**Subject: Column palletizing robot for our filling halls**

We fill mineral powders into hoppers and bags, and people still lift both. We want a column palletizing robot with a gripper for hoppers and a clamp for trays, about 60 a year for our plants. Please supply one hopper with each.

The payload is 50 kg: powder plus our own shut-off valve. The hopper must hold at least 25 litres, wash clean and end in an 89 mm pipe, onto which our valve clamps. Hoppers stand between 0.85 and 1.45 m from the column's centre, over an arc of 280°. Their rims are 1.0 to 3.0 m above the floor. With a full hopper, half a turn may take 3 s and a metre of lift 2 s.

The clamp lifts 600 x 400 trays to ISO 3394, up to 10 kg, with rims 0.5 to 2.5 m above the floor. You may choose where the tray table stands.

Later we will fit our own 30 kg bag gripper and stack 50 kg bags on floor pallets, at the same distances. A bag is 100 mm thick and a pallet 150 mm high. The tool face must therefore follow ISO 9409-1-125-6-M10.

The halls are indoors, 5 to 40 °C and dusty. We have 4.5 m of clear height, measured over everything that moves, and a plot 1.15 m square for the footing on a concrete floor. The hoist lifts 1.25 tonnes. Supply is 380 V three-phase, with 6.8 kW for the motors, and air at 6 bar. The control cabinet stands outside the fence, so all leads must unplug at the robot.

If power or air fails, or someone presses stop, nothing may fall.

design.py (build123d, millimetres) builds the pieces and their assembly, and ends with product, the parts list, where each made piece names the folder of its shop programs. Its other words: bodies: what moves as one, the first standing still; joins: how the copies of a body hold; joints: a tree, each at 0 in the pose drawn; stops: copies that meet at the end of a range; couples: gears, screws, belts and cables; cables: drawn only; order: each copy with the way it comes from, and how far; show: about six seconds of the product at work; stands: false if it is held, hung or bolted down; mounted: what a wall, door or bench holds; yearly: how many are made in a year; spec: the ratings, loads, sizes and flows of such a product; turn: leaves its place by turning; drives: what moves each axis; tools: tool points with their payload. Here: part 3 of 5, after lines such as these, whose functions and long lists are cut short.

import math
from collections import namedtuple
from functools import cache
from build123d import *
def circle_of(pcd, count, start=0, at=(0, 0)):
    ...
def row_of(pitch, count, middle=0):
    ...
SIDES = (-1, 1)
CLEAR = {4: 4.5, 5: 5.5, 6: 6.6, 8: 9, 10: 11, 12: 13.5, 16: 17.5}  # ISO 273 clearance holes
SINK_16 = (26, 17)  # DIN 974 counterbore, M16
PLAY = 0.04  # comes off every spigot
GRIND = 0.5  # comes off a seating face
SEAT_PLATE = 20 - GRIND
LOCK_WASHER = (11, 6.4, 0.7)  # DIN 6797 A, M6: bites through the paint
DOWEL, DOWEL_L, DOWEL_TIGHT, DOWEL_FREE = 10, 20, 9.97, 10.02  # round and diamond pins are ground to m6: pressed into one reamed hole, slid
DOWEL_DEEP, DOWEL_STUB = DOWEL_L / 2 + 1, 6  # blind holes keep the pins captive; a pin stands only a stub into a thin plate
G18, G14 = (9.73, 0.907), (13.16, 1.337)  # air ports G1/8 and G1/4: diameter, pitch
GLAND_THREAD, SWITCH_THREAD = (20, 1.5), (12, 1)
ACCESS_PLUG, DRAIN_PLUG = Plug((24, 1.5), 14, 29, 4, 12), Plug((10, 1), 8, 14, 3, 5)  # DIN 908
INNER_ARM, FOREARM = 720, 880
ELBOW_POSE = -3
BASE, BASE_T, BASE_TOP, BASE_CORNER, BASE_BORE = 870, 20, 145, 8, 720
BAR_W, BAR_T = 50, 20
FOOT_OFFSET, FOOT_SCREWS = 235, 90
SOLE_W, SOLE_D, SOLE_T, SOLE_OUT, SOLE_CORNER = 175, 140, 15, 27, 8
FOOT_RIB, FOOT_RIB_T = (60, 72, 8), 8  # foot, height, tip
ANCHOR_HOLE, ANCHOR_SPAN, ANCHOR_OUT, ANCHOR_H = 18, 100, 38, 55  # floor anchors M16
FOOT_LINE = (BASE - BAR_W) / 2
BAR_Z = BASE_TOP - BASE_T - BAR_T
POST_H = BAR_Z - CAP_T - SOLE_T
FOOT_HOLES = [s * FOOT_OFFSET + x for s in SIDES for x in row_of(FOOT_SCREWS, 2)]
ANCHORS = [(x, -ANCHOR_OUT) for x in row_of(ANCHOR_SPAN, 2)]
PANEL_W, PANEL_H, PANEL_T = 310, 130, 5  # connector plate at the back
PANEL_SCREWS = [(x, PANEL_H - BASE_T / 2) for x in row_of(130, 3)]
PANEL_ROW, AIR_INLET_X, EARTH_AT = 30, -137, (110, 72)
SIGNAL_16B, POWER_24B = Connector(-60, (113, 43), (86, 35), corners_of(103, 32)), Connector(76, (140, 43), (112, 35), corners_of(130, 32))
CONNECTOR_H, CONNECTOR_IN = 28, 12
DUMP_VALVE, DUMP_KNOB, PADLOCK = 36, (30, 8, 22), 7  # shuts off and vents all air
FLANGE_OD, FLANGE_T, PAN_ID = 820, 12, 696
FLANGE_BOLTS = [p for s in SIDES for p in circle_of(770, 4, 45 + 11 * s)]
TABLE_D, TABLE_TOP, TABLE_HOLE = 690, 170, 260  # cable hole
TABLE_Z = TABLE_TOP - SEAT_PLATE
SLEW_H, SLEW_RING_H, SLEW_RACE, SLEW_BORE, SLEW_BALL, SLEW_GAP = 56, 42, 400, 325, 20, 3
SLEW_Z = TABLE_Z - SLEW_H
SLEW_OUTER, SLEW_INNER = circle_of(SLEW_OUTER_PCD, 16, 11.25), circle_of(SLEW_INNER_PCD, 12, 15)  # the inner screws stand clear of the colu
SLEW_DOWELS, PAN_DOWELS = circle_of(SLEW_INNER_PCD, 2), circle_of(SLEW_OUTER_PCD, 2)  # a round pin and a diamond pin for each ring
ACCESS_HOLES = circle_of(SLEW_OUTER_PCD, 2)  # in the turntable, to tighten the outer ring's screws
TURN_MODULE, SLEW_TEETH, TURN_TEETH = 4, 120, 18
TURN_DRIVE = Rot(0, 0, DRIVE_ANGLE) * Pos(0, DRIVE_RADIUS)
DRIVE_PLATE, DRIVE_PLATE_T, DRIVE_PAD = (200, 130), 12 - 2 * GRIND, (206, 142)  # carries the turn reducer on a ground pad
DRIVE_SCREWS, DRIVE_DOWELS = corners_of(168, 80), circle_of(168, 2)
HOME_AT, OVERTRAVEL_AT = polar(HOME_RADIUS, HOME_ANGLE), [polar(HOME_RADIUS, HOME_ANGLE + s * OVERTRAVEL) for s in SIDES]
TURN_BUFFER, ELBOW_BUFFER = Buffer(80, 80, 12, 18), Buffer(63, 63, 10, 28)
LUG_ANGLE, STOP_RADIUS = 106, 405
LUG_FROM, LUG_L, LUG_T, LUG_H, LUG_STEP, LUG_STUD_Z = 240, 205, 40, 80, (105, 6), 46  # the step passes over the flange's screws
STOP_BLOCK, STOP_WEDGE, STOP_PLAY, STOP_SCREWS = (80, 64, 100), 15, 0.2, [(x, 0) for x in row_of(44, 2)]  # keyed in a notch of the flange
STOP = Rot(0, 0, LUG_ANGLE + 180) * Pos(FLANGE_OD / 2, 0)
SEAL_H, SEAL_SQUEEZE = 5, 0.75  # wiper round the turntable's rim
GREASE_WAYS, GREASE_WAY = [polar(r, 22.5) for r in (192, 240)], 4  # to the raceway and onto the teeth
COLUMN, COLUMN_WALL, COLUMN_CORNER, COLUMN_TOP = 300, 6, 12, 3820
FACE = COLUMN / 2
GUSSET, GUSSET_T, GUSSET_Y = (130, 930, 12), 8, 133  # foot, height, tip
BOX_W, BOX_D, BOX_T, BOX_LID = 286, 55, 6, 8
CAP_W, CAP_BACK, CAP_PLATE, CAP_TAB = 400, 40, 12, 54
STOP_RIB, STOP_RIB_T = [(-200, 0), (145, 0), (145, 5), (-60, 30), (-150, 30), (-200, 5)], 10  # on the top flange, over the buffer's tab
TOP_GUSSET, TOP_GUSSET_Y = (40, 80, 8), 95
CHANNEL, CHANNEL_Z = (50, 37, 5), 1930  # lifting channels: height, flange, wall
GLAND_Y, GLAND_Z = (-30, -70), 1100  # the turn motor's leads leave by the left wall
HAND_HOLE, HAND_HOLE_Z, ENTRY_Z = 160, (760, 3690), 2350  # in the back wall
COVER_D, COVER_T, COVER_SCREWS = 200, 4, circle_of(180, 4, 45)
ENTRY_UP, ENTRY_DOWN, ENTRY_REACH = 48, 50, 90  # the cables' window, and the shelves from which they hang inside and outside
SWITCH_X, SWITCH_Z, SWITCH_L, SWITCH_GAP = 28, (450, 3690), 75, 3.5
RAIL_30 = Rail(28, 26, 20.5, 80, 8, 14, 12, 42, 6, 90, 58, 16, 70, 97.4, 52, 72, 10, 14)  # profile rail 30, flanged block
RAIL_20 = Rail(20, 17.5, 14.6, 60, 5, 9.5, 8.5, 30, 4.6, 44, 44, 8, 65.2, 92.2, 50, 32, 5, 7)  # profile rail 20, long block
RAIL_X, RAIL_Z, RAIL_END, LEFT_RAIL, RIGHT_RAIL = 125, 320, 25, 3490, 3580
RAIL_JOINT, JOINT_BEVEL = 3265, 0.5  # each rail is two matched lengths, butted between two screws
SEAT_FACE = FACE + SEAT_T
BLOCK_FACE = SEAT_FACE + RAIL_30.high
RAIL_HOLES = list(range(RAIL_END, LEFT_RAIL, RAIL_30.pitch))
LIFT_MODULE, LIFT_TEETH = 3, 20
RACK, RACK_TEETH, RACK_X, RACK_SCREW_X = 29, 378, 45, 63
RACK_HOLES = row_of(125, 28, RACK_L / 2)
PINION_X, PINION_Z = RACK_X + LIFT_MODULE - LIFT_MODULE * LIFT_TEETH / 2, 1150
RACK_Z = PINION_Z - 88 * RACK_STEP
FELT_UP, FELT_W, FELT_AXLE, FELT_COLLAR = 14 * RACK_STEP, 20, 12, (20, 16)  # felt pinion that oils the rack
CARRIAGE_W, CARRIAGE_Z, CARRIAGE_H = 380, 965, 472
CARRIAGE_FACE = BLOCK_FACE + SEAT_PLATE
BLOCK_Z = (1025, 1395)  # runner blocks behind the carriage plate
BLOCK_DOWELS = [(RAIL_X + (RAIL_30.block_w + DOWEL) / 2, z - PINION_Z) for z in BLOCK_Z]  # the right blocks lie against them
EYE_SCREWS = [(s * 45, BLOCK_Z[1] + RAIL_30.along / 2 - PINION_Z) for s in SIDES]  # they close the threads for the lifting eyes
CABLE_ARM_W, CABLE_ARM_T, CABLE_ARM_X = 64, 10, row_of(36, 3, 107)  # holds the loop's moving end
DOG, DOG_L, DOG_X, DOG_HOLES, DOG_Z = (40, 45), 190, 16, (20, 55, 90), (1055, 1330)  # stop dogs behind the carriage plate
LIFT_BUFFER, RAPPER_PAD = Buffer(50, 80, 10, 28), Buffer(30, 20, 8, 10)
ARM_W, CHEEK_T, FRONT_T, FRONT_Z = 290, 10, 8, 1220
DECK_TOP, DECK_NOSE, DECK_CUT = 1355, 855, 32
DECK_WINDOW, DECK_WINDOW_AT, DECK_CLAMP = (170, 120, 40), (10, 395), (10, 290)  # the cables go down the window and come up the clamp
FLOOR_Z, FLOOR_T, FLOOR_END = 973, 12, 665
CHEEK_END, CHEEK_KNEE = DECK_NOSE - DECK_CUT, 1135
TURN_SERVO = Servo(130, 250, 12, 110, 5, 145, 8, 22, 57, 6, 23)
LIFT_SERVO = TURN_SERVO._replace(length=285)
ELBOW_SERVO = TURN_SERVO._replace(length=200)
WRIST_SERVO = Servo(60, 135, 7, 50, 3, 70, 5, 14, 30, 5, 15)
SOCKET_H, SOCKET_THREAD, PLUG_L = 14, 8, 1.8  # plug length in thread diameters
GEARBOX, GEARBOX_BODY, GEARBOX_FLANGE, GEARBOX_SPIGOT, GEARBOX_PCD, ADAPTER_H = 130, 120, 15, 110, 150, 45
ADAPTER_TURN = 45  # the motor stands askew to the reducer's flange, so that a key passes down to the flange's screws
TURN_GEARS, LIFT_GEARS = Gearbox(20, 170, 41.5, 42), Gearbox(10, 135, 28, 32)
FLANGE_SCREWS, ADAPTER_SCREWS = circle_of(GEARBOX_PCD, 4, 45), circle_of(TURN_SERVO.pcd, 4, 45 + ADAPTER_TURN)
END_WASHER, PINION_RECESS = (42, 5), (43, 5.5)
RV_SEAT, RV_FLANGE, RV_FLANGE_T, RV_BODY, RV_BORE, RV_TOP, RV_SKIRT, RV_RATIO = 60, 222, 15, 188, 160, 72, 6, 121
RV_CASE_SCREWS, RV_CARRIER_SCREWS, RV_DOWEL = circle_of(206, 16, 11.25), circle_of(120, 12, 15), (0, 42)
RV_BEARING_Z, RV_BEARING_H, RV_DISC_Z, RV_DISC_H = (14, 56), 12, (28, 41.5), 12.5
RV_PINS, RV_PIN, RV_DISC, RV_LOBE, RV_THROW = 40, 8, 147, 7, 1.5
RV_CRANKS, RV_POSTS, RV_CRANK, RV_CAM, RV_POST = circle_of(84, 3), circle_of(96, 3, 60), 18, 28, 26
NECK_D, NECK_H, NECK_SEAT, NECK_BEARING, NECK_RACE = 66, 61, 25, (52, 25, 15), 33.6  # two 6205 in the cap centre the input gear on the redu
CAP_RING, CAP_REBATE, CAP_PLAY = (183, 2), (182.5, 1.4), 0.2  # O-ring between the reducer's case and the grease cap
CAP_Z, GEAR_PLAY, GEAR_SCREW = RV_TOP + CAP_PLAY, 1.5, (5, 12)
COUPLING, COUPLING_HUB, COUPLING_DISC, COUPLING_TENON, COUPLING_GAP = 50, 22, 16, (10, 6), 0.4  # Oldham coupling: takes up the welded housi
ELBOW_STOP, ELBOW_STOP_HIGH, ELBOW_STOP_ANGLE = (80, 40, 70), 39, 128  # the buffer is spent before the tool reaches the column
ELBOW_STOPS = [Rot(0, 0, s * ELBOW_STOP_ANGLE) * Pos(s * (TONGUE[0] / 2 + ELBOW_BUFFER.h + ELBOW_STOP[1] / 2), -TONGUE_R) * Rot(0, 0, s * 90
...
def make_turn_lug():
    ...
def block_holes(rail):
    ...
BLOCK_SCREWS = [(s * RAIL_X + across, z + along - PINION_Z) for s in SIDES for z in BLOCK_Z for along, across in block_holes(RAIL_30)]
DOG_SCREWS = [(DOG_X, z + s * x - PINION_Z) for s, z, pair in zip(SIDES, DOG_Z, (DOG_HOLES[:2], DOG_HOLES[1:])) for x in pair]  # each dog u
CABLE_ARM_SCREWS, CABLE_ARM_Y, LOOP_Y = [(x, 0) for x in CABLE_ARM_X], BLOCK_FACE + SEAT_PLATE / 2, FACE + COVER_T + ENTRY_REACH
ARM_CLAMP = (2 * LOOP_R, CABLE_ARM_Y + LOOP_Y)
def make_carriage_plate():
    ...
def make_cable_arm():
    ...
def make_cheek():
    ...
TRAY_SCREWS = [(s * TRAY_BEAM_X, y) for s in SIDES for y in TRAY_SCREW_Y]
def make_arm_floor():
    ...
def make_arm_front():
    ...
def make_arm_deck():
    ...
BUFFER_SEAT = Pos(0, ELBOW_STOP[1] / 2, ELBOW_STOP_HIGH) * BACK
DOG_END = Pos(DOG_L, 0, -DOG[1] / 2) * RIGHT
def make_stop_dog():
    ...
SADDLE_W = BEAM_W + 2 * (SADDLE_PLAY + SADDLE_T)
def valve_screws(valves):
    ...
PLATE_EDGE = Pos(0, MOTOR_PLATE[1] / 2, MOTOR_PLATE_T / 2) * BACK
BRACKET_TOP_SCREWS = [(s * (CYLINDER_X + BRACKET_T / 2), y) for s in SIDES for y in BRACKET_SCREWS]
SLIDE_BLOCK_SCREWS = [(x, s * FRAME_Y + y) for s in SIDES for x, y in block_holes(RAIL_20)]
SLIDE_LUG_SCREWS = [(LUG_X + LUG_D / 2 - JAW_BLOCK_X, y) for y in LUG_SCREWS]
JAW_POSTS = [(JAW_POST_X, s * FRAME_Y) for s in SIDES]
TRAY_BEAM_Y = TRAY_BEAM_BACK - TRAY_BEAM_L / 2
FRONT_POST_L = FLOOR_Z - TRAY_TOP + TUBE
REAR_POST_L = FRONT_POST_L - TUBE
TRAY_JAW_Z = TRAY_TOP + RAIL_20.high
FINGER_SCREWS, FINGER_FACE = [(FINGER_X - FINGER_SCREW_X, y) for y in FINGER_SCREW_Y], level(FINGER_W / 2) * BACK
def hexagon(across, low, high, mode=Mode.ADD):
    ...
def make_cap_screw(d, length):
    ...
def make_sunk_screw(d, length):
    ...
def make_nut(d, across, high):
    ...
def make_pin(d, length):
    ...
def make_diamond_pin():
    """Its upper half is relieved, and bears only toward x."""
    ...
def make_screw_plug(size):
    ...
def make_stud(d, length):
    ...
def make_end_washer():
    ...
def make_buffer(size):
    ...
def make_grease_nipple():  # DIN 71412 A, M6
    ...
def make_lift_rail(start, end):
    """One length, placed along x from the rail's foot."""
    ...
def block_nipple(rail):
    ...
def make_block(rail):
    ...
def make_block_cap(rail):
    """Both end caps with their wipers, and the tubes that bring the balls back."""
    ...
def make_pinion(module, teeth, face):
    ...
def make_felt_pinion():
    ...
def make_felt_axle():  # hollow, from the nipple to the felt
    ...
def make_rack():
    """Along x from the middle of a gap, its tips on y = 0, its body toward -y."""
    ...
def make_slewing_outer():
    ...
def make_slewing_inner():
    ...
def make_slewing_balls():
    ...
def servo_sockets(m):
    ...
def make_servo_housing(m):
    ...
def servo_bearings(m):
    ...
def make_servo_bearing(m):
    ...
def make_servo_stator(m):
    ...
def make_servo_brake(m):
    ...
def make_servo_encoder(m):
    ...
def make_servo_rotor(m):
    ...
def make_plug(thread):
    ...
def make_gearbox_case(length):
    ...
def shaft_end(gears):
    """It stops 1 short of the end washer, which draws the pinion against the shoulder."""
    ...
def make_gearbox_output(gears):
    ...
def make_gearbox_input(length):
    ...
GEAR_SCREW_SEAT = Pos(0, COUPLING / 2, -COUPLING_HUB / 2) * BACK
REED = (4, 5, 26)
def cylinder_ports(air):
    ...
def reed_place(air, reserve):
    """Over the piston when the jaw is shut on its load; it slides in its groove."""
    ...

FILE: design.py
def make_cylinder_body(air):
    with BuildPart() as body:
        with BuildSketch():
            RectangleRounded(air.side, air.side, air.side / 10)
        extrude(amount=CYLINDER_L)
        with Locations(*[Rot(0, 0, turn) * Pos(air.side / 2, 0, CYLINDER_L / 2) for turn in (0, 180, 270)]):
            Box(2 * REED[0], REED[1], CYLINDER_L - 2 * END_WALL, mode=Mode.SUBTRACT)
        disc(air.bore, END_WALL, END_WALL + PISTON + STROKE, mode=Mode.SUBTRACT)
        disc(air.rod + 2 * PLAY, END_WALL, CYLINDER_L, mode=Mode.SUBTRACT)
        disc(2 * air.rod, PORT_END - 2, CYLINDER_L - PORT_END + 2, mode=Mode.SUBTRACT)
        for z in (0, CYLINDER_L):
            holes(air.screws, air.screw, level(z), 2 * air.screw)
        for s in SIDES:  # spare mounting holes in both sides
            holes([(y, END_WALL) for y in row_of(0.6 * air.side, 2)], 9, Pos(s * air.side / 2, 0) * SIDEWAYS, REED[0])
        for port in cylinder_ports(air):
            holes([(0, 0)], G18[0], port, PORT_DEPTH)
            holes([(0, 0)], 3, port, air.side / 2)
    return body.part


def make_cylinder_rod(air):
    with BuildPart() as rod:
        disc(air.bore - 2 * PLAY, END_WALL, END_WALL + PISTON)
        disc(air.rod, END_WALL, CYLINDER_L + air.rod_out)
        holes([(0, 0)], air.rod_screw, level(CYLINDER_L + air.rod_out), air.rod_thread)
    return rod.part


def make_reed_switch():
    with BuildPart() as switch:
        Box(*REED, align=(Align.MIN, Align.CENTER, Align.CENTER))
    return switch.part


def make_rapper_body():
    """Its top lies on z = 0, its mounting face toward +y."""
    wide, deep, high = RAPPER
    (cap_port, (_, rod_port_y)), floor = RAPPER_PORTS, -RAPPER_CHAMBER - RAPPER_STROKE - RAPPER_PISTON
    with BuildPart() as body:
        Box(wide, deep, high, align=HANG)
        with Locations(*[(x, -deep / 2, 0) for x in (-RAPPER_GUIDE_X + 5, -7, 7, RAPPER_GUIDE_X - 5)]):
            Box(4, 8, high, align=HANG, mode=Mode.SUBTRACT)
        holes([(s * RAPPER_GUIDE_X, 0) for s in SIDES], RAPPER_GUIDE + 2 * PLAY)
        disc(RAPPER_BORE, floor, -RAPPER_CHAMBER, mode=Mode.SUBTRACT)
        disc(RAPPER_ROD + 2 * PLAY, -high, -RAPPER_CHAMBER, mode=Mode.SUBTRACT)
        holes(RAPPER_PORTS, G18[0], depth=PORT_DEPTH)
        holes([cap_port], RAPPER_WAY, depth=RAPPER_CHAMBER)
        with BuildLine(Plane.YZ):
            FilletPolyline((rod_port_y, 0), (rod_port_y, -RAPPER_WAY_TOP), (RAPPER_WAY_Y, -RAPPER_WAY_TOP), (RAPPER_WAY_Y, floor), (rod_port_y, floor), radius=RAPPER_WAY)
        with BuildSketch(Pos(0, rod_port_y)):
            Circle(RAPPER_WAY / 2)
        sweep(mode=Mode.SUBTRACT)
        with Locations(*on(Pos(0, -deep / 2, -PROFILE / 2) * FRONT, [(s * RAPPER_SCREW_X, 0) for s in SIDES])):
            CounterBoreHole(CLEAR[6] / 2, CLEAR[10] / 2, RAPPER_SINK)
        holes([(s * RAPPER_SCREW_X, z) for s in SIDES for z in RAPPER_HOLES], CLEAR[6], FRONT)
    return body.part


RAPPER_FACE = -RAPPER[2] - RAPPER_OUT - RAPPER_PLATE[2]


def make_rapper_ram():
    with BuildPart() as ram:
        with Locations((0, 0, RAPPER_FACE)):
            Box(*RAPPER_PLATE, align=UP)
        disc(RAPPER_GUIDE, RAPPER_FACE, -2 * RAPPER_STROKE, [(s * RAPPER_GUIDE_X, 0) for s in SIDES])
        disc(RAPPER_ROD, RAPPER_FACE, -RAPPER_CHAMBER - RAPPER_LIFT)
        disc(RAPPER_BORE - 2 * PLAY, -RAPPER_CHAMBER - RAPPER_LIFT - RAPPER_PISTON, -RAPPER_CHAMBER - RAPPER_LIFT)
        holes([(0, 0)], RAPPER_PAD.thread, level(RAPPER_FACE), RAPPER_PLATE[2])
    return ram.part


def valve_outlets(valves):
    return [Pos(x, y, MANIFOLD_H + VALVE[2]) for x in row_of(VALVE_PITCH, valves) for y in VALVE_PORTS]


def valve_ends(valves):
    """The air inlet at +x and the socket at -x."""
    return [Pos(s * (valves * VALVE_PITCH / 2 + MANIFOLD_END), 0, MANIFOLD_H / 2) * way for s, way in ((1, RIGHT), (-1, LEFT))]


def valve_coils(valves):
    return [Pos(x, 0, MANIFOLD_H) * Rot(0, 0, turn) * Pos(0, VALVE[1] / 2) for x in row_of(VALVE_PITCH, valves) for turn in (0, 180)]


def make_valve_block(valves):
    inlet, socket = valve_ends(valves)
    with BuildPart() as block:
        Box(valves * VALVE_PITCH + 2 * MANIFOLD_END, MANIFOLD_D, MANIFOLD_H, align=UP)
        with Locations(*[(x, 0, MANIFOLD_H) for x in row_of(VALVE_PITCH, valves)]):
            Box(*VALVE, align=UP)
        with Locations(*[at * Pos(0, 0, COIL[2] / 2) * BACK for at in valve_coils(valves)]):  # armature tubes and their nuts
            Cylinder(COIL_TUBE / 2, COIL[1], align=UP)
            with Locations((0, 0, COIL[1])):
                Cylinder(COIL_NUT[0] / 2, COIL_NUT[1], align=UP)
        with Locations(socket):
            Cylinder(SMALL_SOCKET / 2, SOCKET_THREAD, align=UP)
        holes(valve_screws(valves), CLEAR[4])
        holes([(0, 0)], G14[0], inlet, PORT_DEPTH + 2)
        holes([(0, 0)], 8, inlet, valves * VALVE_PITCH + MANIFOLD_END)
        for outlet in valve_outlets(valves):
            holes([(0, 0)], G18[0], outlet, PORT_DEPTH)
    return block.part


def make_valve_coil():
    with BuildPart() as coil:
        Box(*COIL, align=(Align.CENTER, Align.MIN, Align.MIN))
        fillet(coil.edges().filter_by(Axis.Y), 2)
        holes([(0, 0)], COIL_TUBE, level(COIL[2] / 2) * BACK)
    return coil.part


def make_fitting(size):
    with BuildPart() as fitting:
        disc(size.port[0], 1 - PORT_DEPTH, 0)
        hexagon(size.hexagon, 0, 5)
        disc(size.hexagon - 1, 0, size.high - 2.5)
        disc(size.hexagon - 3, 0, size.high)
        Hole(0.375 * size.tube)
        holes([(0, 0)], size.tube, level(size.high), size.high - 2)
    return fitting.part


PILOT_MOUTH = Pos(0, PILOT_PORT[1], PILOT_Z) * BACK


def make_pilot_fitting():
    with BuildPart() as fitting:
        with Locations(PILOT_MOUTH):
            Cylinder(PILOT_PORT[0] / 2, PILOT_PORT[1] - CHECK_VALVE.tube / 2 - GRIND, align=HANG)
        add(make_fitting(CHECK_VALVE))
        holes([(0, 0)], PILOT_TUBE, PILOT_MOUTH, PILOT_PORT[1])
    return fitting.part


def make_check_valve():
    with BuildPart() as valve:
        add(make_pilot_fitting())
        with Locations(Pos(0, -BLEED_BUTTON[1], PILOT_Z) * BACK):
            Cylinder(BLEED_BUTTON[0] / 2, BLEED_BUTTON[1] - CHECK_VALVE.tube / 2 - GRIND, align=UP)
    return valve.part


def make_branch_fitting():
    size = FITTING_10
    with BuildPart() as fitting:
        disc(size.port[0], 1 - PORT_DEPTH, 0)
        hexagon(size.hexagon, 0, 8)
        with BuildSketch(Plane.XY.offset(8)):
            SlotCenterToCenter(2 * BRANCH_WAYS[1][0], size.hexagon)
        extrude(amount=BRANCH_H - 8)
        holes([(0, 0)], 0.75 * size.tube, depth=BRANCH_H - size.high)
        with Locations(level(BRANCH_H - size.high)):
            Box(2 * BRANCH_WAYS[1][0] + 6, 6, 6, align=HANG, mode=Mode.SUBTRACT)
        holes(BRANCH_WAYS, size.tube, level(BRANCH_H), size.high)
    return fitting.part


REGULATOR_PORTS = [Pos(0, s * REGULATOR / 2, -REGULATOR / 2) * way for s, way in ((1, BACK), (-1, FRONT))]


def make_regulator():
    """Hangs under the panel at z = 0; air comes in at +y and leaves at -y."""
    with BuildPart() as regulator:
        Box(REGULATOR, REGULATOR, REGULATOR, align=HANG)
        disc(REGULATOR_BOWL[0], -REGULATOR - REGULATOR_BOWL[1], 0)
        disc(REGULATOR_NECK[0], 0, 2.5 * SHELF_T)
        disc(REGULATOR_KNOB[0], 0, 2.5 * SHELF_T + REGULATOR_KNOB[1])
        with Locations(Pos(-REGULATOR / 2, 0, -REGULATOR / 2) * LEFT):  # gauge with pressure switch
            Cylinder(REGULATOR_BOWL[0] / 2, MANIFOLD_END, align=UP)
        for port in REGULATOR_PORTS:
            holes([(0, 0)], G14[0], port, PORT_DEPTH + 2)
            holes([(0, 0)], 8, port, REGULATOR / 2)
    return regulator.part


def make_air_inlet():
    with BuildPart() as inlet:
        hexagon(GLAND_THREAD[0] + 4, 0, 6)
        disc(GLAND_THREAD[0], -PANEL_T - CONNECTOR_IN, 0)
        disc(G14[0], 0, CONNECTOR_H)
        Hole(FITTING_10.tube / 2)
    return inlet.part


def make_dump_valve():
    wide, t, high = DUMP_KNOB
    with BuildPart() as valve:
        Box(DUMP_VALVE, DUMP_VALVE, DUMP_VALVE, align=UP)
        with Locations(Pos(0, DUMP_VALVE / 2, DUMP_VALVE / 2) * BACK):
            Cylinder(wide / 2, t, align=UP)
            Box(t, wide, high, align=UP)
        holes([(DUMP_VALVE / 2 + high - PADLOCK, DUMP_VALVE / 2)], PADLOCK, SIDEWAYS)
        Hole(FITTING_10.tube / 2)
        for z in (0, DUMP_VALVE):
            holes([(0, 0)], G14[0], level(z), PORT_DEPTH + 2)
    return valve.part


# ---- Bought: electrical parts
def make_connector(kind):
    with BuildPart() as connector:
        with BuildSketch():
            RectangleRounded(*kind.size, 3)
        extrude(amount=PANEL_T)
        with BuildSketch():
            RectangleRounded(kind.cut[0] + 7, kind.size[1], 3)
        extrude(amount=CONNECTOR_H)
        Box(kind.cut[0] - 3, kind.cut[1] - 3, PANEL_T + CONNECTOR_IN, align=HANG)
        with BuildSketch(Plane.XY.offset(CONNECTOR_H)) as mouth:
            Rectangle(*kind.cut)
            chamfer(mouth.vertices().group_by(Axis.X)[0], 6)  # keyed
        extrude(amount=-CONNECTOR_IN, mode=Mode.SUBTRACT)
        holes(kind.screws, CLEAR[4])
    return connector.part


def make_gland():
    with BuildPart() as gland:
        disc(GLAND_THREAD[0], -COLUMN_WALL - 3, 0)
        hexagon(GLAND_THREAD[0] + 4, 0, 5)
        disc(GLAND_THREAD[0] + 3, 0, GLAND_H)
        fillet(gland.faces().sort_by(Axis.Z)[-1].edges(), 4)
        Hole(13 / 2)
    return gland.part


def make_proximity_switch():
    """Its sensing face lies on z = 0."""
    return make_stud(SWITCH_THREAD[0], SWITCH_L)


def make_cable_clamp():
    with BuildPart() as clamp:
        with BuildSketch():
            RectangleRounded(*CLAMP[:2], SHELF_T)
        extrude(amount=CLAMP[2])
        for way, d in zip(CLAMP_WAYS, GROMMETS):
            holes([way], d)
        holes(CLAMP_SCREWS, CLEAR[5])
    return clamp.part


def box_sockets(count):
    return [Pos(x, y, SENSOR_BOX[2]) for y in row_of(24, 2) for x in row_of(24, count // 2)]


def make_sensor_box(sockets):
    with BuildPart() as box:
        with BuildSketch():
            RectangleRounded(*SENSOR_BOX[:2], 5)
        extrude(amount=SENSOR_BOX[2])
        with Locations(*box_sockets(sockets)):
            Cylinder(SMALL_SOCKET / 2, SOCKET_THREAD, align=UP)
        holes(SENSOR_BOX_SCREWS, CLEAR[4])
    return box.part


# ---- Places
BOTH = [Rot(0, 0, turn) for turn in (0, 180)]
AROUND = [Rot(0, 0, turn) for turn in (0, 90, 180, 270)]
UPRIGHT = FRONT * Rot(0, 0, 90)  # lies up the column's face
FEET = [turn * Pos(s * FOOT_OFFSET, -FOOT_LINE) for turn in AROUND for s in SIDES]
SOLES = [foot * Pos(0, -SOLE_OUT) for foot in FEET]
PANEL = Pos(0, BASE / 2, BASE_TOP - PANEL_H) * Rot(0, 0, 180) * FRONT
CONNECTORS = on(PANEL, [(kind.x, PANEL_ROW) for kind in (SIGNAL_16B, POWER_24B)], PANEL_T)
AIR_INLET, EARTH = on(PANEL, [(AIR_INLET_X, PANEL_ROW), EARTH_AT], PANEL_T)
TURN_STOP, TURN_LUG = STOP * level(BASE_TOP), Rot(0, 0, LUG_ANGLE) * Pos(LUG_FROM, 0, TABLE_TOP)
HOME_SWITCH, *OVERTRAVEL_SWITCHES = on(level(TABLE_Z - 8 - SWITCH_GAP), [HOME_AT, *OVERTRAVEL_AT])
PAN_FLOOR, DRIVE_SEAT = level(SLEW_Z - SEAT_PLATE), TURN_DRIVE * level(TABLE_TOP - GRIND)
LIMIT_SWITCHES = [Pos(SWITCH_X, DOG[1] + SWITCH_GAP - BLOCK_FACE, z) * FRONT for z in SWITCH_Z]
GLANDS = [Pos(-FACE, y, GLAND_Z) * LEFT for y in GLAND_Y]
BACK_WALL = Pos(0, FACE) * Rot(0, 0, 180) * FRONT
ENTRY, *COVERS = on(BACK_WALL, [(0, z) for z in (ENTRY_Z, *HAND_HOLE_Z)])
CABLE_SHELVES = [Pos(0, y, ENTRY_Z - ENTRY_DOWN) * turn for y, turn in zip((FACE - ENTRY_REACH, LOOP_Y), BOTH[::-1])]
DATUMS = [Pos(x, -FACE, RAIL_Z + LEFT_RAIL / 2) * UPRIGHT * turn for x, turn in zip([s * (RAIL_X - RAIL_30.w / 2) for s in SIDES] + [RACK_X + RACK], 2 * BOTH)]  # left rail, right rail, rack
RAIL_FEET = [Pos(s * RAIL_X, -SEAT_FACE, RAIL_Z) * UPRIGHT for s in SIDES]
RACK_FOOT = Pos(RACK_X, -SEAT_FACE, RACK_Z) * UPRIGHT
LIFT_BLOCKS = [Pos(s * RAIL_X, -SEAT_FACE, z) * UPRIGHT * turn for s in SIDES for z, turn in zip(BLOCK_Z, BOTH[::-1])]
CARRIAGE = Pos(0, -BLOCK_FACE, PINION_Z) * FRONT

FELT, CABLE_ARM = CARRIAGE * Pos(PINION_X, FELT_UP), Pos(0, -CABLE_ARM_Y, CARRIAGE_Z + CARRIAGE_H)
DOGS = [Pos(DOG_X, -BLOCK_FACE, z) * UPRIGHT * turn for z, turn in zip(DOG_Z, BOTH[::-1])]
TURN_GEARBOX, LIFT_GEARBOX = DRIVE_SEAT * level(DRIVE_PLATE_T), CARRIAGE * Pos(PINION_X, 0, SEAT_PLATE)
GEARBOXES, LIFT_CASE = [TURN_GEARBOX, LIFT_GEARBOX], LIFT_GEARBOX * Rot(0, 0, ADAPTER_TURN)
ELBOW = Pos(0, -INNER_ARM, DECK_TOP)
FORE = Pos(0, -INNER_ARM) * Rot(0, 0, ELBOW_POSE)
REDUCER, WRIST = FORE * level(DECK_TOP), FORE * Pos(0, -FOREARM)
CAP, STOP_BLOCKS = REDUCER * level(CAP_Z), [ELBOW * stop for stop in ELBOW_STOPS]
HUBS = [REDUCER * level(GEAR_HUB_Z) * Rot(0, 0, 90), REDUCER * level(MOTOR_HUB_Z) * DOWN]  # on the input gear, on the motor
NECK_BEARINGS = [CAP * level(NECK_SEAT + k * NECK_BEARING[2]) for k in (0, 1)]
CLAMPS = [CABLE_SHELVES[0] * level(SHELF_T), ENTRY * Pos(0, ENTRY_UP, COVER_T), CABLE_SHELVES[1] * DOWN * BOTH[1],
          CABLE_ARM * Pos(*ARM_CLAMP, CABLE_ARM_T), ELBOW * Pos(*DECK_CLAMP), FORE * Pos(0, -CLAMP_Y, ROOF_TOP + CLAMP_HIGH) * FRONT]
IN_COLUMN, AT_ENTRY, LOOP_START, LOOP_END, ON_DECK, ON_FOREARM = range(len(CLAMPS))
WAVE, MOTOR_SEAT = WRIST * level(BEAM_Z), WRIST * Pos(0, BELT_SPAN, ROOF_TOP)
MOTOR_PULLEY = WRIST * Pos(0, BELT_SPAN, PULLEY_Z)
TURN_MOTOR = TURN_GEARBOX * level(TURN_GEARS.length) * Rot(0, 0, 90 + ADAPTER_TURN)
LIFT_MOTOR = LIFT_CASE * level(LIFT_GEARS.length) * Rot(0, 0, -ADAPTER_TURN)
ELBOW_MOTOR = FORE * level(ELBOW_MOTOR_Z)
WRIST_MOTOR = MOTOR_SEAT * level(MOTOR_PLATE_T)
MOTORS = {"Turn": (TURN_MOTOR, TURN_SERVO), "Lift": (LIFT_MOTOR, LIFT_SERVO), "Elbow": (ELBOW_MOTOR, ELBOW_SERVO), "Wrist": (WRIST_MOTOR, WRIST_SERVO)}
ARM_VALVES, ARM_BOX = FORE * Pos(0, -VALVE_Y, SADDLE_TOP), FORE * Pos(0, -SENSOR_BOX_Y, SADDLE_TOP)
TOOL = Pos(WRIST.position)
JAWS = [TOOL * turn for turn in BOTH]  # right, left
JAW_RAILS = [jaw * Pos(JAW_RAIL_X, s * FRAME_Y, FRAME_Z) * DOWN for jaw in JAWS for s in SIDES]
JAW_BLOCKS = [jaw * Pos(JAW_BLOCK_X, s * FRAME_Y, FRAME_Z) * DOWN for jaw in JAWS for s in SIDES]
SLIDES = [jaw * Pos(JAW_BLOCK_X, 0, SLIDE_Z) for jaw in JAWS]
JAW_CYLINDERS = [jaw * Pos(CYLINDER_X - CYLINDER_L, 0, CYLINDER_Z) * SIDEWAYS for jaw in JAWS]
JAW_PLATES = [jaw * level(z) for jaw in JAWS for z in (JAW_Z, JAW_Z + JAW_T + JAW_POST_H)]
FRAME_ENDS = [jaw * Pos(FRAME_L / 2, 0, FRAME_Z + PROFILE / 2) * SIDEWAYS for jaw in JAWS]
RAPPERS = [jaw * Pos(0, -(FRAME_W + RAPPER[1]) / 2, FRAME_TOP) for jaw in JAWS]  # front, rear
RAPPER_SEATS = [at * Pos(s * RAPPER_SCREW_X, RAPPER[1] / 2, -PROFILE / 2) * FRONT for at in RAPPERS for s in SIDES]
TRAY = Pos(0, TRAY_Y, TRAY_TOP - TUBE / 2)
TRAY_RAILS = [Pos(0, y, TRAY_TOP) for y in TRAY_RAIL_Y]
TRAY_BLOCKS = [rail * Pos(s * TRAY_BLOCK_X, 0) for s in SIDES for rail in TRAY_RAILS]
TRAY_JAWS = [Pos(0, TRAY_Y, TRAY_JAW_Z) * turn * Pos(-TRAY_JAW_X, TRAY_D / 2) * FRONT for turn in BOTH]  # left, right
FINGERS = [Pos(0, TRAY_Y, TRAY_JAW_Z) * turn * Pos(-FINGER_X, FINGER_W / 2) * FRONT for turn in BOTH]
TRAY_CYLINDERS = [Pos(0, TRAY_CYLINDER_Y, TRAY_CYLINDER_Z) * turn * Pos(-TRAY_JAW_X, 0) * SIDEWAYS for turn in BOTH]
EAR_REACH = CYLINDER_L + TRAY_AIR.rod_out + STROKE
TRAY_VALVES, TRAY_BOX = (Pos(x, SHELF_Y, SHELF_Z + SHELF_T) * Rot(0, 0, -90) for x in (TRAY_VALVE_X, TRAY_BOX_X))
FILTER = Pos(REGULATOR_X, SHELF_Y, SHELF_Z)
BONDS = [BACK_WALL * Pos(*COLUMN_BOND), ELBOW * Pos(*DECK_BOND) * Rot(0, 0, -90), WRIST * Pos(*ROOF_BOND, ROOF_TOP) * Rot(0, 0, -90), TOOL * Pos(*TOOL_BOND, FRAME_TOP) * DOWN]


def each(places, *inner):
    return [place * at for place in places for at in inner]


def all_on(places, points, z=0, turn=Location()):
    return [at * turn for place in places for at in on(place, points, z)]


def motor_plugs(axis):
    place, motor = MOTORS[axis]
    return each([place * socket for socket in servo_sockets(motor)], level(SOCKET_H - SOCKET_THREAD))


PLACES = {
    "Anchor stud": all_on(SOLES, ANCHORS, ANCHOR_H),
    "Anchor washer": all_on(SOLES, ANCHORS, SOLE_T),
    "Anchor nut": all_on(SOLES, ANCHORS, SOLE_T + 3),
    "Foot sole": SOLES,
    "Foot post": each(FEET, level(SOLE_T)),
    "Foot rib": each(FEET, Pos(FOOT_RIB_T / 2, -BAR_W / 2, SOLE_T) * Rot(0, 0, -90) * FRONT),
    "Foot cap": each(FEET, level(SOLE_T + POST_H)),
    "Base bar": each(AROUND, Pos(0, -FOOT_LINE, BAR_Z)),
    "Elbow stop": STOP_BLOCKS,
    "Turn buffer": each([TURN_LUG], *LUG_FACES),
    "Elbow buffer": each(STOP_BLOCKS, BUFFER_SEAT),
    "Overtravel switch": OVERTRAVEL_SWITCHES,
    "Overtravel switch nut": all_on([PAN_FLOOR], OVERTRAVEL_AT, turn=DOWN),
    "Bond washer": BONDS,
    "Earth washer": [EARTH * level(-PANEL_T) * DOWN] + on(PANEL, PANEL_SCREWS, PANEL_T),
    "Grease nipple": on(level(TABLE_TOP), GREASE_WAYS),
    "Lift nipple": each(LIFT_BLOCKS, block_nipple(RAIL_30)) + [FELT * level(SEAT_PLATE)],
    "Cable clamp": CLAMPS,
    "Cable shelf": CABLE_SHELVES,
    "Hand hole cover": COVERS,
    "Access plug": on(level(TABLE_TOP), ACCESS_HOLES),
    "Ring dowel": [Pos(*SLEW_DOWELS[0], TABLE_Z - DOWEL_L / 2), Pos(*PAN_DOWELS[0], SLEW_Z - DOWEL_L / 2)],
    "Ring diamond pin": each([Pos(*SLEW_DOWELS[1], TABLE_Z) * DOWN, Pos(*PAN_DOWELS[1], SLEW_Z)], level(-DOWEL_L / 2) * Rot(0, 0, 90)),
    "Block dowel": on(CARRIAGE, BLOCK_DOWELS, -DOWEL_L / 2),
    "Gusset": each(BOTH, *[Pos(FACE, s * GUSSET_Y + GUSSET_T / 2, TABLE_TOP) * FRONT for s in SIDES]),
    "Top gusset": each(BOTH, *[Pos(FACE, s * TOP_GUSSET_Y - GUSSET_T / 2, COLUMN_TOP) * BACK for s in SIDES]),
    "Lifting channel": each(BOTH, Pos(FACE, 0, CHANNEL_Z) * BACK * Rot(0, 0, -90)),
    "Datum bar": DATUMS,
    "Rail seat": DATUMS[:2],
    "Limit switch": LIMIT_SWITCHES,
    "Limit switch nut": [Pos(SWITCH_X, -FACE, z) * FRONT for z in SWITCH_Z],
    "Gland": GLANDS,
    "Pinion washer": [at * shaft_end(gears) * level(-1) * DOWN for at, gears in zip(GEARBOXES, (TURN_GEARS, LIFT_GEARS))],
    "Lift block": LIFT_BLOCKS,
    "Lift block cap": LIFT_BLOCKS,
    "Cheek": [Pos(x, -CARRIAGE_FACE, FLOOR_Z + FLOOR_T) * SIDEWAYS for x in (-ARM_W / 2, ARM_W / 2 - CHEEK_T)],
    "Stop dog": DOGS,
    "Lift buffer": each(DOGS, DOG_END),
    "Elbow reducer disc": [ELBOW * Pos(s * RV_THROW, 0, z) for s, z in zip(SIDES, RV_DISC_Z)],
    "Elbow reducer crank": on(ELBOW, RV_CRANKS),
    "Elbow reducer bearing": [REDUCER * level(z) for z in RV_BEARING_Z],
    "Elbow shell": each([FORE * level(SHELL_Z)], *BOTH),
    "Input bearing inner": NECK_BEARINGS,
    "Input bearing outer": NECK_BEARINGS,
    "Coupling hub": HUBS,
    "Gear set screw": each(HUBS, GEAR_SCREW_SEAT * level(GEAR_SCREW[1] - (COUPLING - ELBOW_SERVO.shaft) / 2)),
    "Forearm rib": [FORE * level(ARM_RIB_Z), FORE * level(ARM_RIB_Z + ARM_RIB_T) * Rot(0, 180, 0)],
    "Arm valve coil": each([ARM_VALVES], *valve_coils(4)),
    "Arm valve fitting": each([ARM_VALVES], *valve_outlets(4)),
    "Arm signal plug": each([ARM_BOX], *box_sockets(4)) + [ARM_VALVES * valve_ends(4)[1]],
    "Frame profile": each(JAWS, Pos(0, FRAME_Y, FRAME_Z + PROFILE / 2) * SIDEWAYS),
    "Frame end": FRAME_ENDS,
    "Plate slot nut": on(TOOL, PLATE_SCREWS, FRAME_TOP - SLOT_LIP),
    "Rail slot nut": all_on(JAW_RAILS, [(x, 0) for x in JAW_RAIL_HOLES], -SLOT_LIP),
    "Jaw rail": JAW_RAILS,
    "Jaw block": JAW_BLOCKS,
    "Jaw block cap": JAW_BLOCKS,
    "Slide plate": SLIDES,
    "C bracket": each(JAWS, *[Pos(C_BACK, s * FRAME_Y + C_T / 2, SLIDE_Z) * FRONT for s in SIDES]),
    "Jaw post": all_on(JAWS, JAW_POSTS, JAW_Z + JAW_T),
    "Jaw plate": JAW_PLATES,
    "Jaw pad": JAW_PLATES,
    "Rod lug": each(JAWS, Pos(LUG_X, 0, CYLINDER_Z) * SIDEWAYS),
    "Cylinder bracket": each(JAW_CYLINDERS, level(CYLINDER_L)),
    "Jaw cylinder": JAW_CYLINDERS,
    "Jaw piston": each(JAW_CYLINDERS, level(GRIP_RESERVE)),
    "Jaw reed switch": each(JAW_CYLINDERS, reed_place(JAW_AIR, GRIP_RESERVE)),
    "Jaw check valve": each(JAW_CYLINDERS, cylinder_ports(JAW_AIR)[0]),
    "Jaw fitting": each(JAW_CYLINDERS, cylinder_ports(JAW_AIR)[1] * BOTH[1]),
    "Rapper": RAPPERS,
    "Rapper ram": RAPPERS,
    "Rapper pad": each(RAPPERS, level(RAPPER_FACE) * DOWN),
    "Rapper fitting": all_on(RAPPERS, RAPPER_PORTS),
    "Tray rail tube": each([TRAY * turn for turn in AROUND[::2]], Pos(0, (TUBE - TRAY_D) / 2)),
    "Tray side tube": each([TRAY * turn for turn in AROUND[1::2]], Pos(0, (TUBE - TRAY_W) / 2)),
    "Tray front post": [Pos(s * TRAY_BEAM_X, TRAY_POST_Y[0], FLOOR_Z - FRONT_POST_L / 2) * LEFT for s in SIDES],
    "Tray rear post": [Pos(s * TRAY_BEAM_X, TRAY_POST_Y[1], FLOOR_Z - TUBE - REAR_POST_L / 2) * LEFT for s in SIDES],
    "Tray beam": [Pos(s * TRAY_BEAM_X, TRAY_BEAM_Y, FLOOR_Z - TUBE / 2) * SIDEWAYS * Rot(0, 0, 180) for s in SIDES],
    "Tray ear": [Pos(x, TRAY_CYLINDER_Y, TRAY_CYLINDER_Z) * SIDEWAYS for x in (EAR_REACH - TRAY_JAW_X, TRAY_JAW_X - EAR_REACH - EAR_T)],
    "Tray rail": TRAY_RAILS,
    "Tray block": TRAY_BLOCKS,
    "Tray block cap": TRAY_BLOCKS,
    "Tray jaw": TRAY_JAWS,
    "Tray jaw rib": each(TRAY_JAWS, *[Pos(-TRAY_JAW_T, TRAY_JAW_T, z + TRAY_RIB_T / 2) * Rot(0, 180, 0) for end in TRAY_RIBS for z in (end, TRAY_D - end)]),
    "Tray finger": FINGERS,
    "Tray cylinder": TRAY_CYLINDERS,
    "Tray piston": each(TRAY_CYLINDERS, level(STROKE)),
    "Tray reed switch": each(TRAY_CYLINDERS, reed_place(TRAY_AIR, TRAY_RESERVE)),
    "Tray check valve": each(TRAY_CYLINDERS, cylinder_ports(TRAY_AIR)[0]),
    "Tray fitting": each(TRAY_CYLINDERS, cylinder_ports(TRAY_AIR)[1] * BOTH[1]),
    "Tray valve coil": each([TRAY_VALVES], *valve_coils(2)),
    "Tray valve fitting": each([TRAY_VALVES], *valve_outlets(2)),
    "Tray signal plug": each([TRAY_BOX], *box_sockets(6)) + [TRAY_VALVES * valve_ends(2)[1]],
    "Hose fitting": [FILTER * REGULATOR_PORTS[0], TRAY_VALVES * valve_ends(2)[0], ARM_VALVES * valve_ends(4)[0]],
    **{f"{axis} motor bearing": [place * level(z) for z in servo_bearings(motor)] for axis, (place, motor) in MOTORS.items()},
    **{f"{axis} motor plug": motor_plugs(axis) for axis in MOTORS},
}

Screws = namedtuple("Screws", "d length places sunk", defaults=[False])
SCREWS = {
    "Foot screw": Screws(12, 55, all_on(AROUND, [(x, -FOOT_LINE) for x in FOOT_HOLES], BASE_TOP), True),
    "Panel screw": Screws(6, 16, on(PANEL, PANEL_SCREWS, PANEL_T + LOCK_WASHER[2])),
    "Connector screw": Screws(4, 10, on(CONNECTORS[0], SIGNAL_16B.screws, PANEL_T) + on(CONNECTORS[1], POWER_24B.screws, PANEL_T)),
    "Earth screw": Screws(6, 16, [EARTH]),
    "Bond screw": Screws(6, 10, each(BONDS, level(LOCK_WASHER[2]))),
    "Flange screw": Screws(16, 30, on(level(BASE_TOP + FLANGE_T), FLANGE_BOLTS)),
    "Stop block screw": Screws(16, 100, on(TURN_STOP, STOP_SCREWS, STOP_BLOCK[2] - SINK_16[1])),
    "Elbow stop screw": Screws(16, 70, all_on(STOP_BLOCKS, STOP_SCREWS, ELBOW_STOP[2] - SINK_16[1])),
    "Outer ring screw": Screws(12, 60, on(level(SLEW_Z + SLEW_RING_H), SLEW_OUTER)),
    "Inner ring screw": Screws(12, 60, all_on([level(TABLE_Z - SLEW_RING_H)], SLEW_INNER, turn=DOWN)),
    "Home flag": Screws(8, 16, [Pos(*HOME_AT, TABLE_Z) * DOWN]),
    "Cover screw": Screws(6, 12, all_on([ENTRY, *COVERS], COVER_SCREWS, COVER_T)),
    "Drive plate screw": Screws(12, 30, on(DRIVE_SEAT, DRIVE_SCREWS, DRIVE_PLATE_T)),
    "Turn reducer screw": Screws(8, 25, on(TURN_GEARBOX, FLANGE_SCREWS, GEARBOX_FLANGE)),
    "Lift reducer screw": Screws(8, 30, on(LIFT_CASE, FLANGE_SCREWS, GEARBOX_FLANGE)),
    "Pinion screw": Screws(8, 20, each(PLACES["Pinion washer"], level(END_WASHER[1])), True),
    **{f"{axis} motor screw": Screws(m.screw, length, on(place, circle_of(m.pcd, 4, 45), m.flange)) for (axis, (place, m)), length in zip(MOTORS.items(), (25, 25, 25, 16))},
    "Rail screw": Screws(8, 25, all_on(RAIL_FEET, [(x, 0) for x in RAIL_HOLES], RAIL_30.h - RAIL_30.sink)),
    "Rack screw": Screws(8, 30, on(RACK_FOOT, [(x, RACK_X - RACK_SCREW_X) for x in RACK_HOLES], RACK - RAIL_30.sink)),
    "Lift block screw": Screws(10, 30, on(CARRIAGE, BLOCK_SCREWS, SEAT_PLATE)),
    "Dog screw": Screws(10, 35, on(CARRIAGE, DOG_SCREWS, SEAT_PLATE)),
    "Eye screw": Screws(10, 16, on(CARRIAGE, EYE_SCREWS, SEAT_PLATE)),
    "Cable arm screw": Screws(8, 25, on(CABLE_ARM, CABLE_ARM_SCREWS, CABLE_ARM_T)),
    "Cable clamp screw": Screws(5, 25, all_on(CLAMPS, CLAMP_SCREWS, CLAMP[2])),
    "Carrier screw": Screws(10, 35, all_on([ELBOW], RV_CARRIER_SCREWS, -SEAT_PLATE, DOWN)),
    "Reducer case screw": Screws(8, 30, all_on([REDUCER], RV_CASE_SCREWS, RV_SEAT - RV_FLANGE_T, DOWN)),
    "Wrist unit screw": Screws(5, 25, all_on([WAVE], WAVE_CASE_SCREWS, -WAVE_FLANGE, DOWN)),
    "Wrist pulley screw": Screws(4, 70, on(WRIST, WAVE_IN_SCREWS, PULLEY_Z + PULLEY_H - PULLEY_RECESS)),
    "Motor plate screw": Screws(6, 20, on(MOTOR_SEAT, MOTOR_PLATE_SCREWS, MOTOR_PLATE_T)),
    "Tension screw": Screws(5, 30, [MOTOR_SEAT * PLATE_EDGE * level(TENSION_GAP + TENSION_LUG[2])]),
    "Lid screw": Screws(5, 10, on(WRIST, LID_SCREWS, ROOF_TOP + LID_T)),
    "Guide screw": Screws(4, 8, on(WRIST, GUIDE_SCREWS, ROOF_TOP + LID_T + GUIDE_HEAD[1])),
    "Saddle screw": Screws(5, 10, [FORE * Pos(s * SADDLE_W / 2, -y, SADDLE_SCREW_Z) * way for s, way in zip(SIDES, (LEFT, RIGHT)) for y in SADDLE_SCREW_Y]),
    "Arm valve screw": Screws(4, 25, on(ARM_VALVES, valve_screws(4), MANIFOLD_H)),
    "Arm box screw": Screws(4, 35, on(ARM_BOX, SENSOR_BOX_SCREWS, SENSOR_BOX[2])),
    "Tool flange screw": Screws(5, 10, all_on([TOOL], WAVE_OUT_SCREWS, TOOL_FLANGE_Z + TOOL_RECESS[1] + FLANGE_SINK[1], DOWN)),
    "Tool screw": Screws(10, 25, all_on([TOOL], TOOL_SCREWS, FRAME_TOP, DOWN)),
    "Plate screw": Screws(6, 20, on(TOOL, PLATE_SCREWS, TOOL_FLANGE_Z)),
    "Bracket screw": Screws(8, 20, on(TOOL, BRACKET_TOP_SCREWS, TOOL_FLANGE_Z)),
    "Frame end screw": Screws(8, 25, all_on(FRAME_ENDS, [(s * FRAME_Y, 0) for s in SIDES], END_PLATE_T), True),
    "Jaw rail screw": Screws(5, 20, all_on(JAW_RAILS, [(x, 0) for x in JAW_RAIL_HOLES], RAIL_20.h - RAIL_20.sink)),
    "Jaw block screw": Screws(5, 40, all_on(SLIDES, SLIDE_BLOCK_SCREWS, -C_ARM, DOWN)),
    "Rod lug screw": Screws(8, 20, all_on(SLIDES, SLIDE_LUG_SCREWS, turn=DOWN)),
    "Jaw post screw": Screws(6, 35, each(JAWS, *[Pos(C_TOE_X - JAW_POST, y, TOE_Z) * LEFT for _, y in JAW_POSTS])),
    "Jaw plate screw": Screws(6, 20, each(PLACES["Jaw post"], level(-JAW_T) * DOWN, level(JAW_POST_H + JAW_T))),
    "Jaw cylinder screw": Screws(JAW_AIR.screw, 25, all_on(JAW_CYLINDERS, JAW_AIR.screws, CYLINDER_L + BRACKET_T)),
    "Jaw rod screw": Screws(JAW_AIR.rod_screw, 35, each(PLACES["Rod lug"], level(LUG_D))),
    "Rapper screw": Screws(6, 45, each(RAPPER_SEATS, level(RAPPER[1] - RAPPER_SINK))),
    "Tray screw": Screws(10, 16, all_on([level(FLOOR_Z - TUBE_WALL)], TRAY_SCREWS, turn=DOWN)),
    "Tray rail screw": Screws(5, 14, all_on(TRAY_RAILS, [(x, 0) for x in TRAY_RAIL_HOLES], RAIL_20.h - RAIL_20.sink)),
    "Tray block screw": Screws(5, 10, all_on(TRAY_BLOCKS, block_holes(RAIL_20), RAIL_20.high + TRAY_JAW_T)),
    "Tray finger screw": Screws(6, 10, all_on(each(FINGERS, FINGER_FACE), FINGER_SCREWS, TRAY_JAW_T)),
    "Tray cylinder screw": Screws(TRAY_AIR.screw, 12, all_on(TRAY_CYLINDERS, TRAY_AIR.screws, -TRAY_JAW_T, DOWN)),
    "Tray rod screw": Screws(TRAY_AIR.rod_screw, 20, each(TRAY_CYLINDERS, level(EAR_REACH + EAR_T))),
    "Tray valve screw": Screws(4, 25, on(TRAY_VALVES, valve_screws(2), MANIFOLD_H)),
    "Tray box screw": Screws(4, 35, on(TRAY_BOX, SENSOR_BOX_SCREWS, SENSOR_BOX[2])),
}
PLACES.update({name: screw.places for name, screw in SCREWS.items()})


def placed(name, piece):
    return [at * piece for at in PLACES[name]]


def screws(name):
    d, length, _, sunk = SCREWS[name]
    return placed(name, (make_sunk_screw if sunk else make_cap_screw)(d, length))


if __name__ == "__main__":
    reed, fitting = make_reed_switch(), make_fitting(FITTING_6)
    small_block, small_cap, dowel, switch_nut = make_block(RAIL_20), make_block_cap(RAIL_20), make_pin(DOWEL, DOWEL_L), make_nut(12, 18, 6)
    diamond_pin, nipple, switch, long_rail = make_diamond_pin(), make_grease_nipple(), make_proximity_switch(), make_lift_rail(0, RAIL_JOINT)
    assembly = Compound(children=[
        *placed("Anchor stud", make_stud(16, ANCHOR_H)),  # Anchor stud
        *placed("Anchor washer", make_ring(30, 17, 3)),  # Anchor washer
        *placed("Anchor nut", make_nut(16, 24, 14.8)),  # Anchor nut
        *placed("Foot sole", make_foot_sole()),  # Foot sole
        *placed("Foot post", make_foot_post()),  # Foot post
        *placed("Foot rib", make_foot_rib()),  # Foot rib
        *placed("Foot cap", make_foot_cap()),  # Foot cap
        *placed("Base bar", make_base_bar()),  # Base bar
        level(BASE_TOP - BASE_T) * make_base_plate(),  # Base plate-1
        *screws("Foot screw"),  # Foot screw
        PANEL * make_connector_plate(),  # Connector plate-1
        *screws("Panel screw"),  # Panel screw
        CONNECTORS[0] * make_connector(SIGNAL_16B),  # Connector-1

        CONNECTORS[1] * make_connector(POWER_24B),  # Power connector-1
        *screws("Connector screw"),  # Connector screw
        AIR_INLET * make_air_inlet(),  # Air inlet-1
        AIR_INLET * level(CONNECTOR_H - PORT_DEPTH) * make_dump_valve(),  # Dump valve-1
        *screws("Earth screw"),  # Earth screw
        *placed("Earth washer", make_ring(*LOCK_WASHER)),  # Earth washer
        EARTH * level(-PANEL_T - LOCK_WASHER[2]) * DOWN * make_nut(6, 10, 5.2),  # Earth nut-1
        level(BASE_TOP) * make_pan_flange(),  # Pan flange-1
        level(SLEW_Z) * make_pan_wall(),  # Pan wall-1
        PAN_FLOOR * make_pan_floor(),  # Pan floor-1
        *screws("Flange screw"),  # Flange screw
        TURN_STOP * make_stop_block(),  # Stop block-1
        *screws("Stop block screw"),  # Stop block screw
        *placed("Turn buffer", make_buffer(TURN_BUFFER)),  # Turn buffer
        HOME_SWITCH * switch,  # Home switch-1
        PAN_FLOOR * Pos(*HOME_AT) * DOWN * switch_nut,  # Home switch nut-1
        *placed("Overtravel switch", switch),  # Overtravel switch
        *placed("Overtravel switch nut", switch_nut),  # Overtravel switch nut
        level(SLEW_Z) * make_slewing_outer(),  # Slewing ring outer-1
        level(SLEW_Z) * make_slewing_balls(),  # Slewing ring balls-1
        *screws("Outer ring screw"),  # Outer ring screw

        level(SLEW_Z) * make_slewing_inner(),  # Slewing ring inner-1
        *screws("Inner ring screw"),  # Inner ring screw
        *placed("Ring dowel", dowel),  # Ring dowel
        *placed("Ring diamond pin", diamond_pin),  # Ring diamond pin
        level(TABLE_Z) * make_turntable(),  # Turntable-1
        level(TABLE_Z + GRIND) * make_ring(PAN_ID + 2 * SEAL_SQUEEZE, TABLE_D, SEAL_H),  # Rim seal-1
        *placed("Grease nipple", nipple),  # Grease nipple
        *screws("Home flag"),  # Home flag
        *placed("Access plug", make_screw_plug(ACCESS_PLUG)),  # Access plug
        TURN_LUG * make_turn_lug(),  # Turn lug-1
        level(TABLE_TOP) * make_column_tube(),  # Column tube-1
        *placed("Gusset", make_gusset()),  # Gusset
        Pos(0, -FACE, TABLE_TOP) * make_pedestal_box(),  # Pedestal box-1
        Pos(0, -FACE, RAIL_Z - BOX_LID) * make_pedestal_lid(),  # Pedestal lid-1
        level(COLUMN_TOP) * make_top_flange(),  # Top flange-1
        Pos(DOG_X - STOP_RIB_T / 2, 0, COLUMN_TOP + CAP_PLATE) * SIDEWAYS * make_stop_rib(),  # Stop rib-1
        *placed("Top gusset", make_top_gusset()),  # Top gusset
        *placed("Lifting channel", make_lifting_channel()),  # Lifting channel
        *placed("Rail seat", make_rail_seat()),  # Rail seat
        DATUMS[2] * make_rack_seat(),  # Rack seat-1
        *placed("Datum bar", make_datum_bar()),  # Datum bar
        RAIL_FEET[0] * long_rail,  # Left rail-1
        RAIL_FEET[0] * make_lift_rail(RAIL_JOINT, LEFT_RAIL),  # Left rail end-1
        RAIL_FEET[1] * long_rail,  # Right rail-1
        RAIL_FEET[1] * make_lift_rail(RAIL_JOINT, RIGHT_RAIL),  # Right rail end-1
        *screws("Rail screw"),  # Rail screw
        RACK_FOOT * make_rack(),  # Rack-1
        *screws("Rack screw"),  # Rack screw
        *placed("Lift buffer", make_buffer(LIFT_BUFFER)),  # Lift buffer
        *placed("Limit switch", switch),  # Limit switch
        *placed("Limit switch nut", switch_nut),  # Limit switch nut
        *placed("Gland", make_gland()),  # Gland
        *placed("Hand hole cover", make_hand_hole_cover()),  # Hand hole cover
        ENTRY * make_entry_cover(),  # Entry cover-1
        *placed("Cable shelf", make_cable_shelf()),  # Cable shelf
        *screws("Cover screw"),  # Cover screw
        *placed("Bond washer", make_ring(*LOCK_WASHER)),  # Bond washer
        *screws("Bond screw"),  # Bond screw
        DRIVE_SEAT * make_drive_plate(),  # Drive plate-1
        DRIVE_SEAT * Pos(*DRIVE_DOWELS[0], DOWEL_STUB - DOWEL_L) * dowel,  # Drive dowel-1
        DRIVE_SEAT * Pos(*DRIVE_DOWELS[1], DOWEL_STUB - DOWEL_L) * Rot(0, 0, 90) * diamond_pin,  # Drive diamond pin-1
        *screws("Drive plate screw"),  # Drive plate screw
        TURN_GEARBOX * make_gearbox_case(TURN_GEARS.length),  # Turn reducer case-1
        TURN_GEARBOX * make_gearbox_output(TURN_GEARS),  # Turn reducer output-1
        TURN_MOTOR * level(-TURN_GEARS.length) * make_gearbox_input(TURN_GEARS.length),  # Turn reducer input-1
        *screws("Turn reducer screw"),  # Turn reducer screw
        TURN_GEARBOX * level(-TURN_GEARS.shoulder) * make_pinion(TURN_MODULE, TURN_TEETH, TURN_GEARS.face),  # Turn pinion-1
        *placed("Pinion washer", make_end_washer()),  # Pinion washer
        *screws("Pinion screw"),  # Pinion screw
        TURN_MOTOR * make_servo_housing(TURN_SERVO),  # Turn motor housing-1
        TURN_MOTOR * make_servo_stator(TURN_SERVO),  # Turn motor stator-1
        TURN_MOTOR * make_servo_rotor(TURN_SERVO),  # Turn motor rotor-1
        TURN_MOTOR * make_servo_brake(TURN_SERVO),  # Turn motor brake-1
        TURN_MOTOR * make_servo_encoder(TURN_SERVO),  # Turn motor encoder-1
        *placed("Turn motor bearing", make_servo_bearing(TURN_SERVO)),  # Turn motor bearing
        *placed("Turn motor plug", make_plug(TURN_SERVO.socket)),  # Turn motor plug
        *screws("Turn motor screw"),  # Turn motor screw

        *placed("Lift block", make_block(RAIL_30)),  # Lift block
        *placed("Lift block cap", make_block_cap(RAIL_30)),  # Lift block cap
        CARRIAGE * make_carriage_plate(),  # Carriage plate-1
        *screws("Lift block screw"),  # Lift block screw
        *placed("Block dowel", dowel),  # Block dowel
        *screws("Eye screw"),  # Eye screw
        FELT * make_felt_axle(),  # Felt axle-1
        FELT * level(-FELT_COLLAR[1] - CAP_PLAY) * make_felt_pinion(),  # Felt pinion-1
        *placed("Lift nipple", nipple),  # Lift nipple
        CABLE_ARM * make_cable_arm(),  # Cable arm-1
        *screws("Cable arm screw"),  # Cable arm screw
        *placed("Cheek", make_cheek()),  # Cheek
        Pos(0, -CARRIAGE_FACE, FLOOR_Z) * make_arm_floor(),  # Arm floor-1
        Pos(0, FRONT_T - CHEEK_END, FRONT_Z) * FRONT * make_arm_front(),  # Arm front-1
        ELBOW * level(-SEAT_PLATE) * make_arm_deck(),  # Arm deck-1
        *placed("Cable clamp", make_cable_clamp()),  # Cable clamp
        *screws("Cable clamp screw"),  # Cable clamp screw
        *placed("Stop dog", make_stop_dog()),  # Stop dog
        *screws("Dog screw"),  # Dog screw
        LIFT_CASE * make_gearbox_case(LIFT_GEARS.length),  # Lift reducer case-1
        LIFT_GEARBOX * make_gearbox_output(LIFT_GEARS),  # Lift reducer output-1
        LIFT_MOTOR * level(-LIFT_GEARS.length) * make_gearbox_input(LIFT_GEARS.length),  # Lift reducer input-1
        *screws("Lift reducer screw"),  # Lift reducer screw
        LIFT_GEARBOX * level(-LIFT_GEARS.shoulder) * make_pinion(LIFT_MODULE, LIFT_TEETH, LIFT_GEARS.face),  # Lift pinion-1
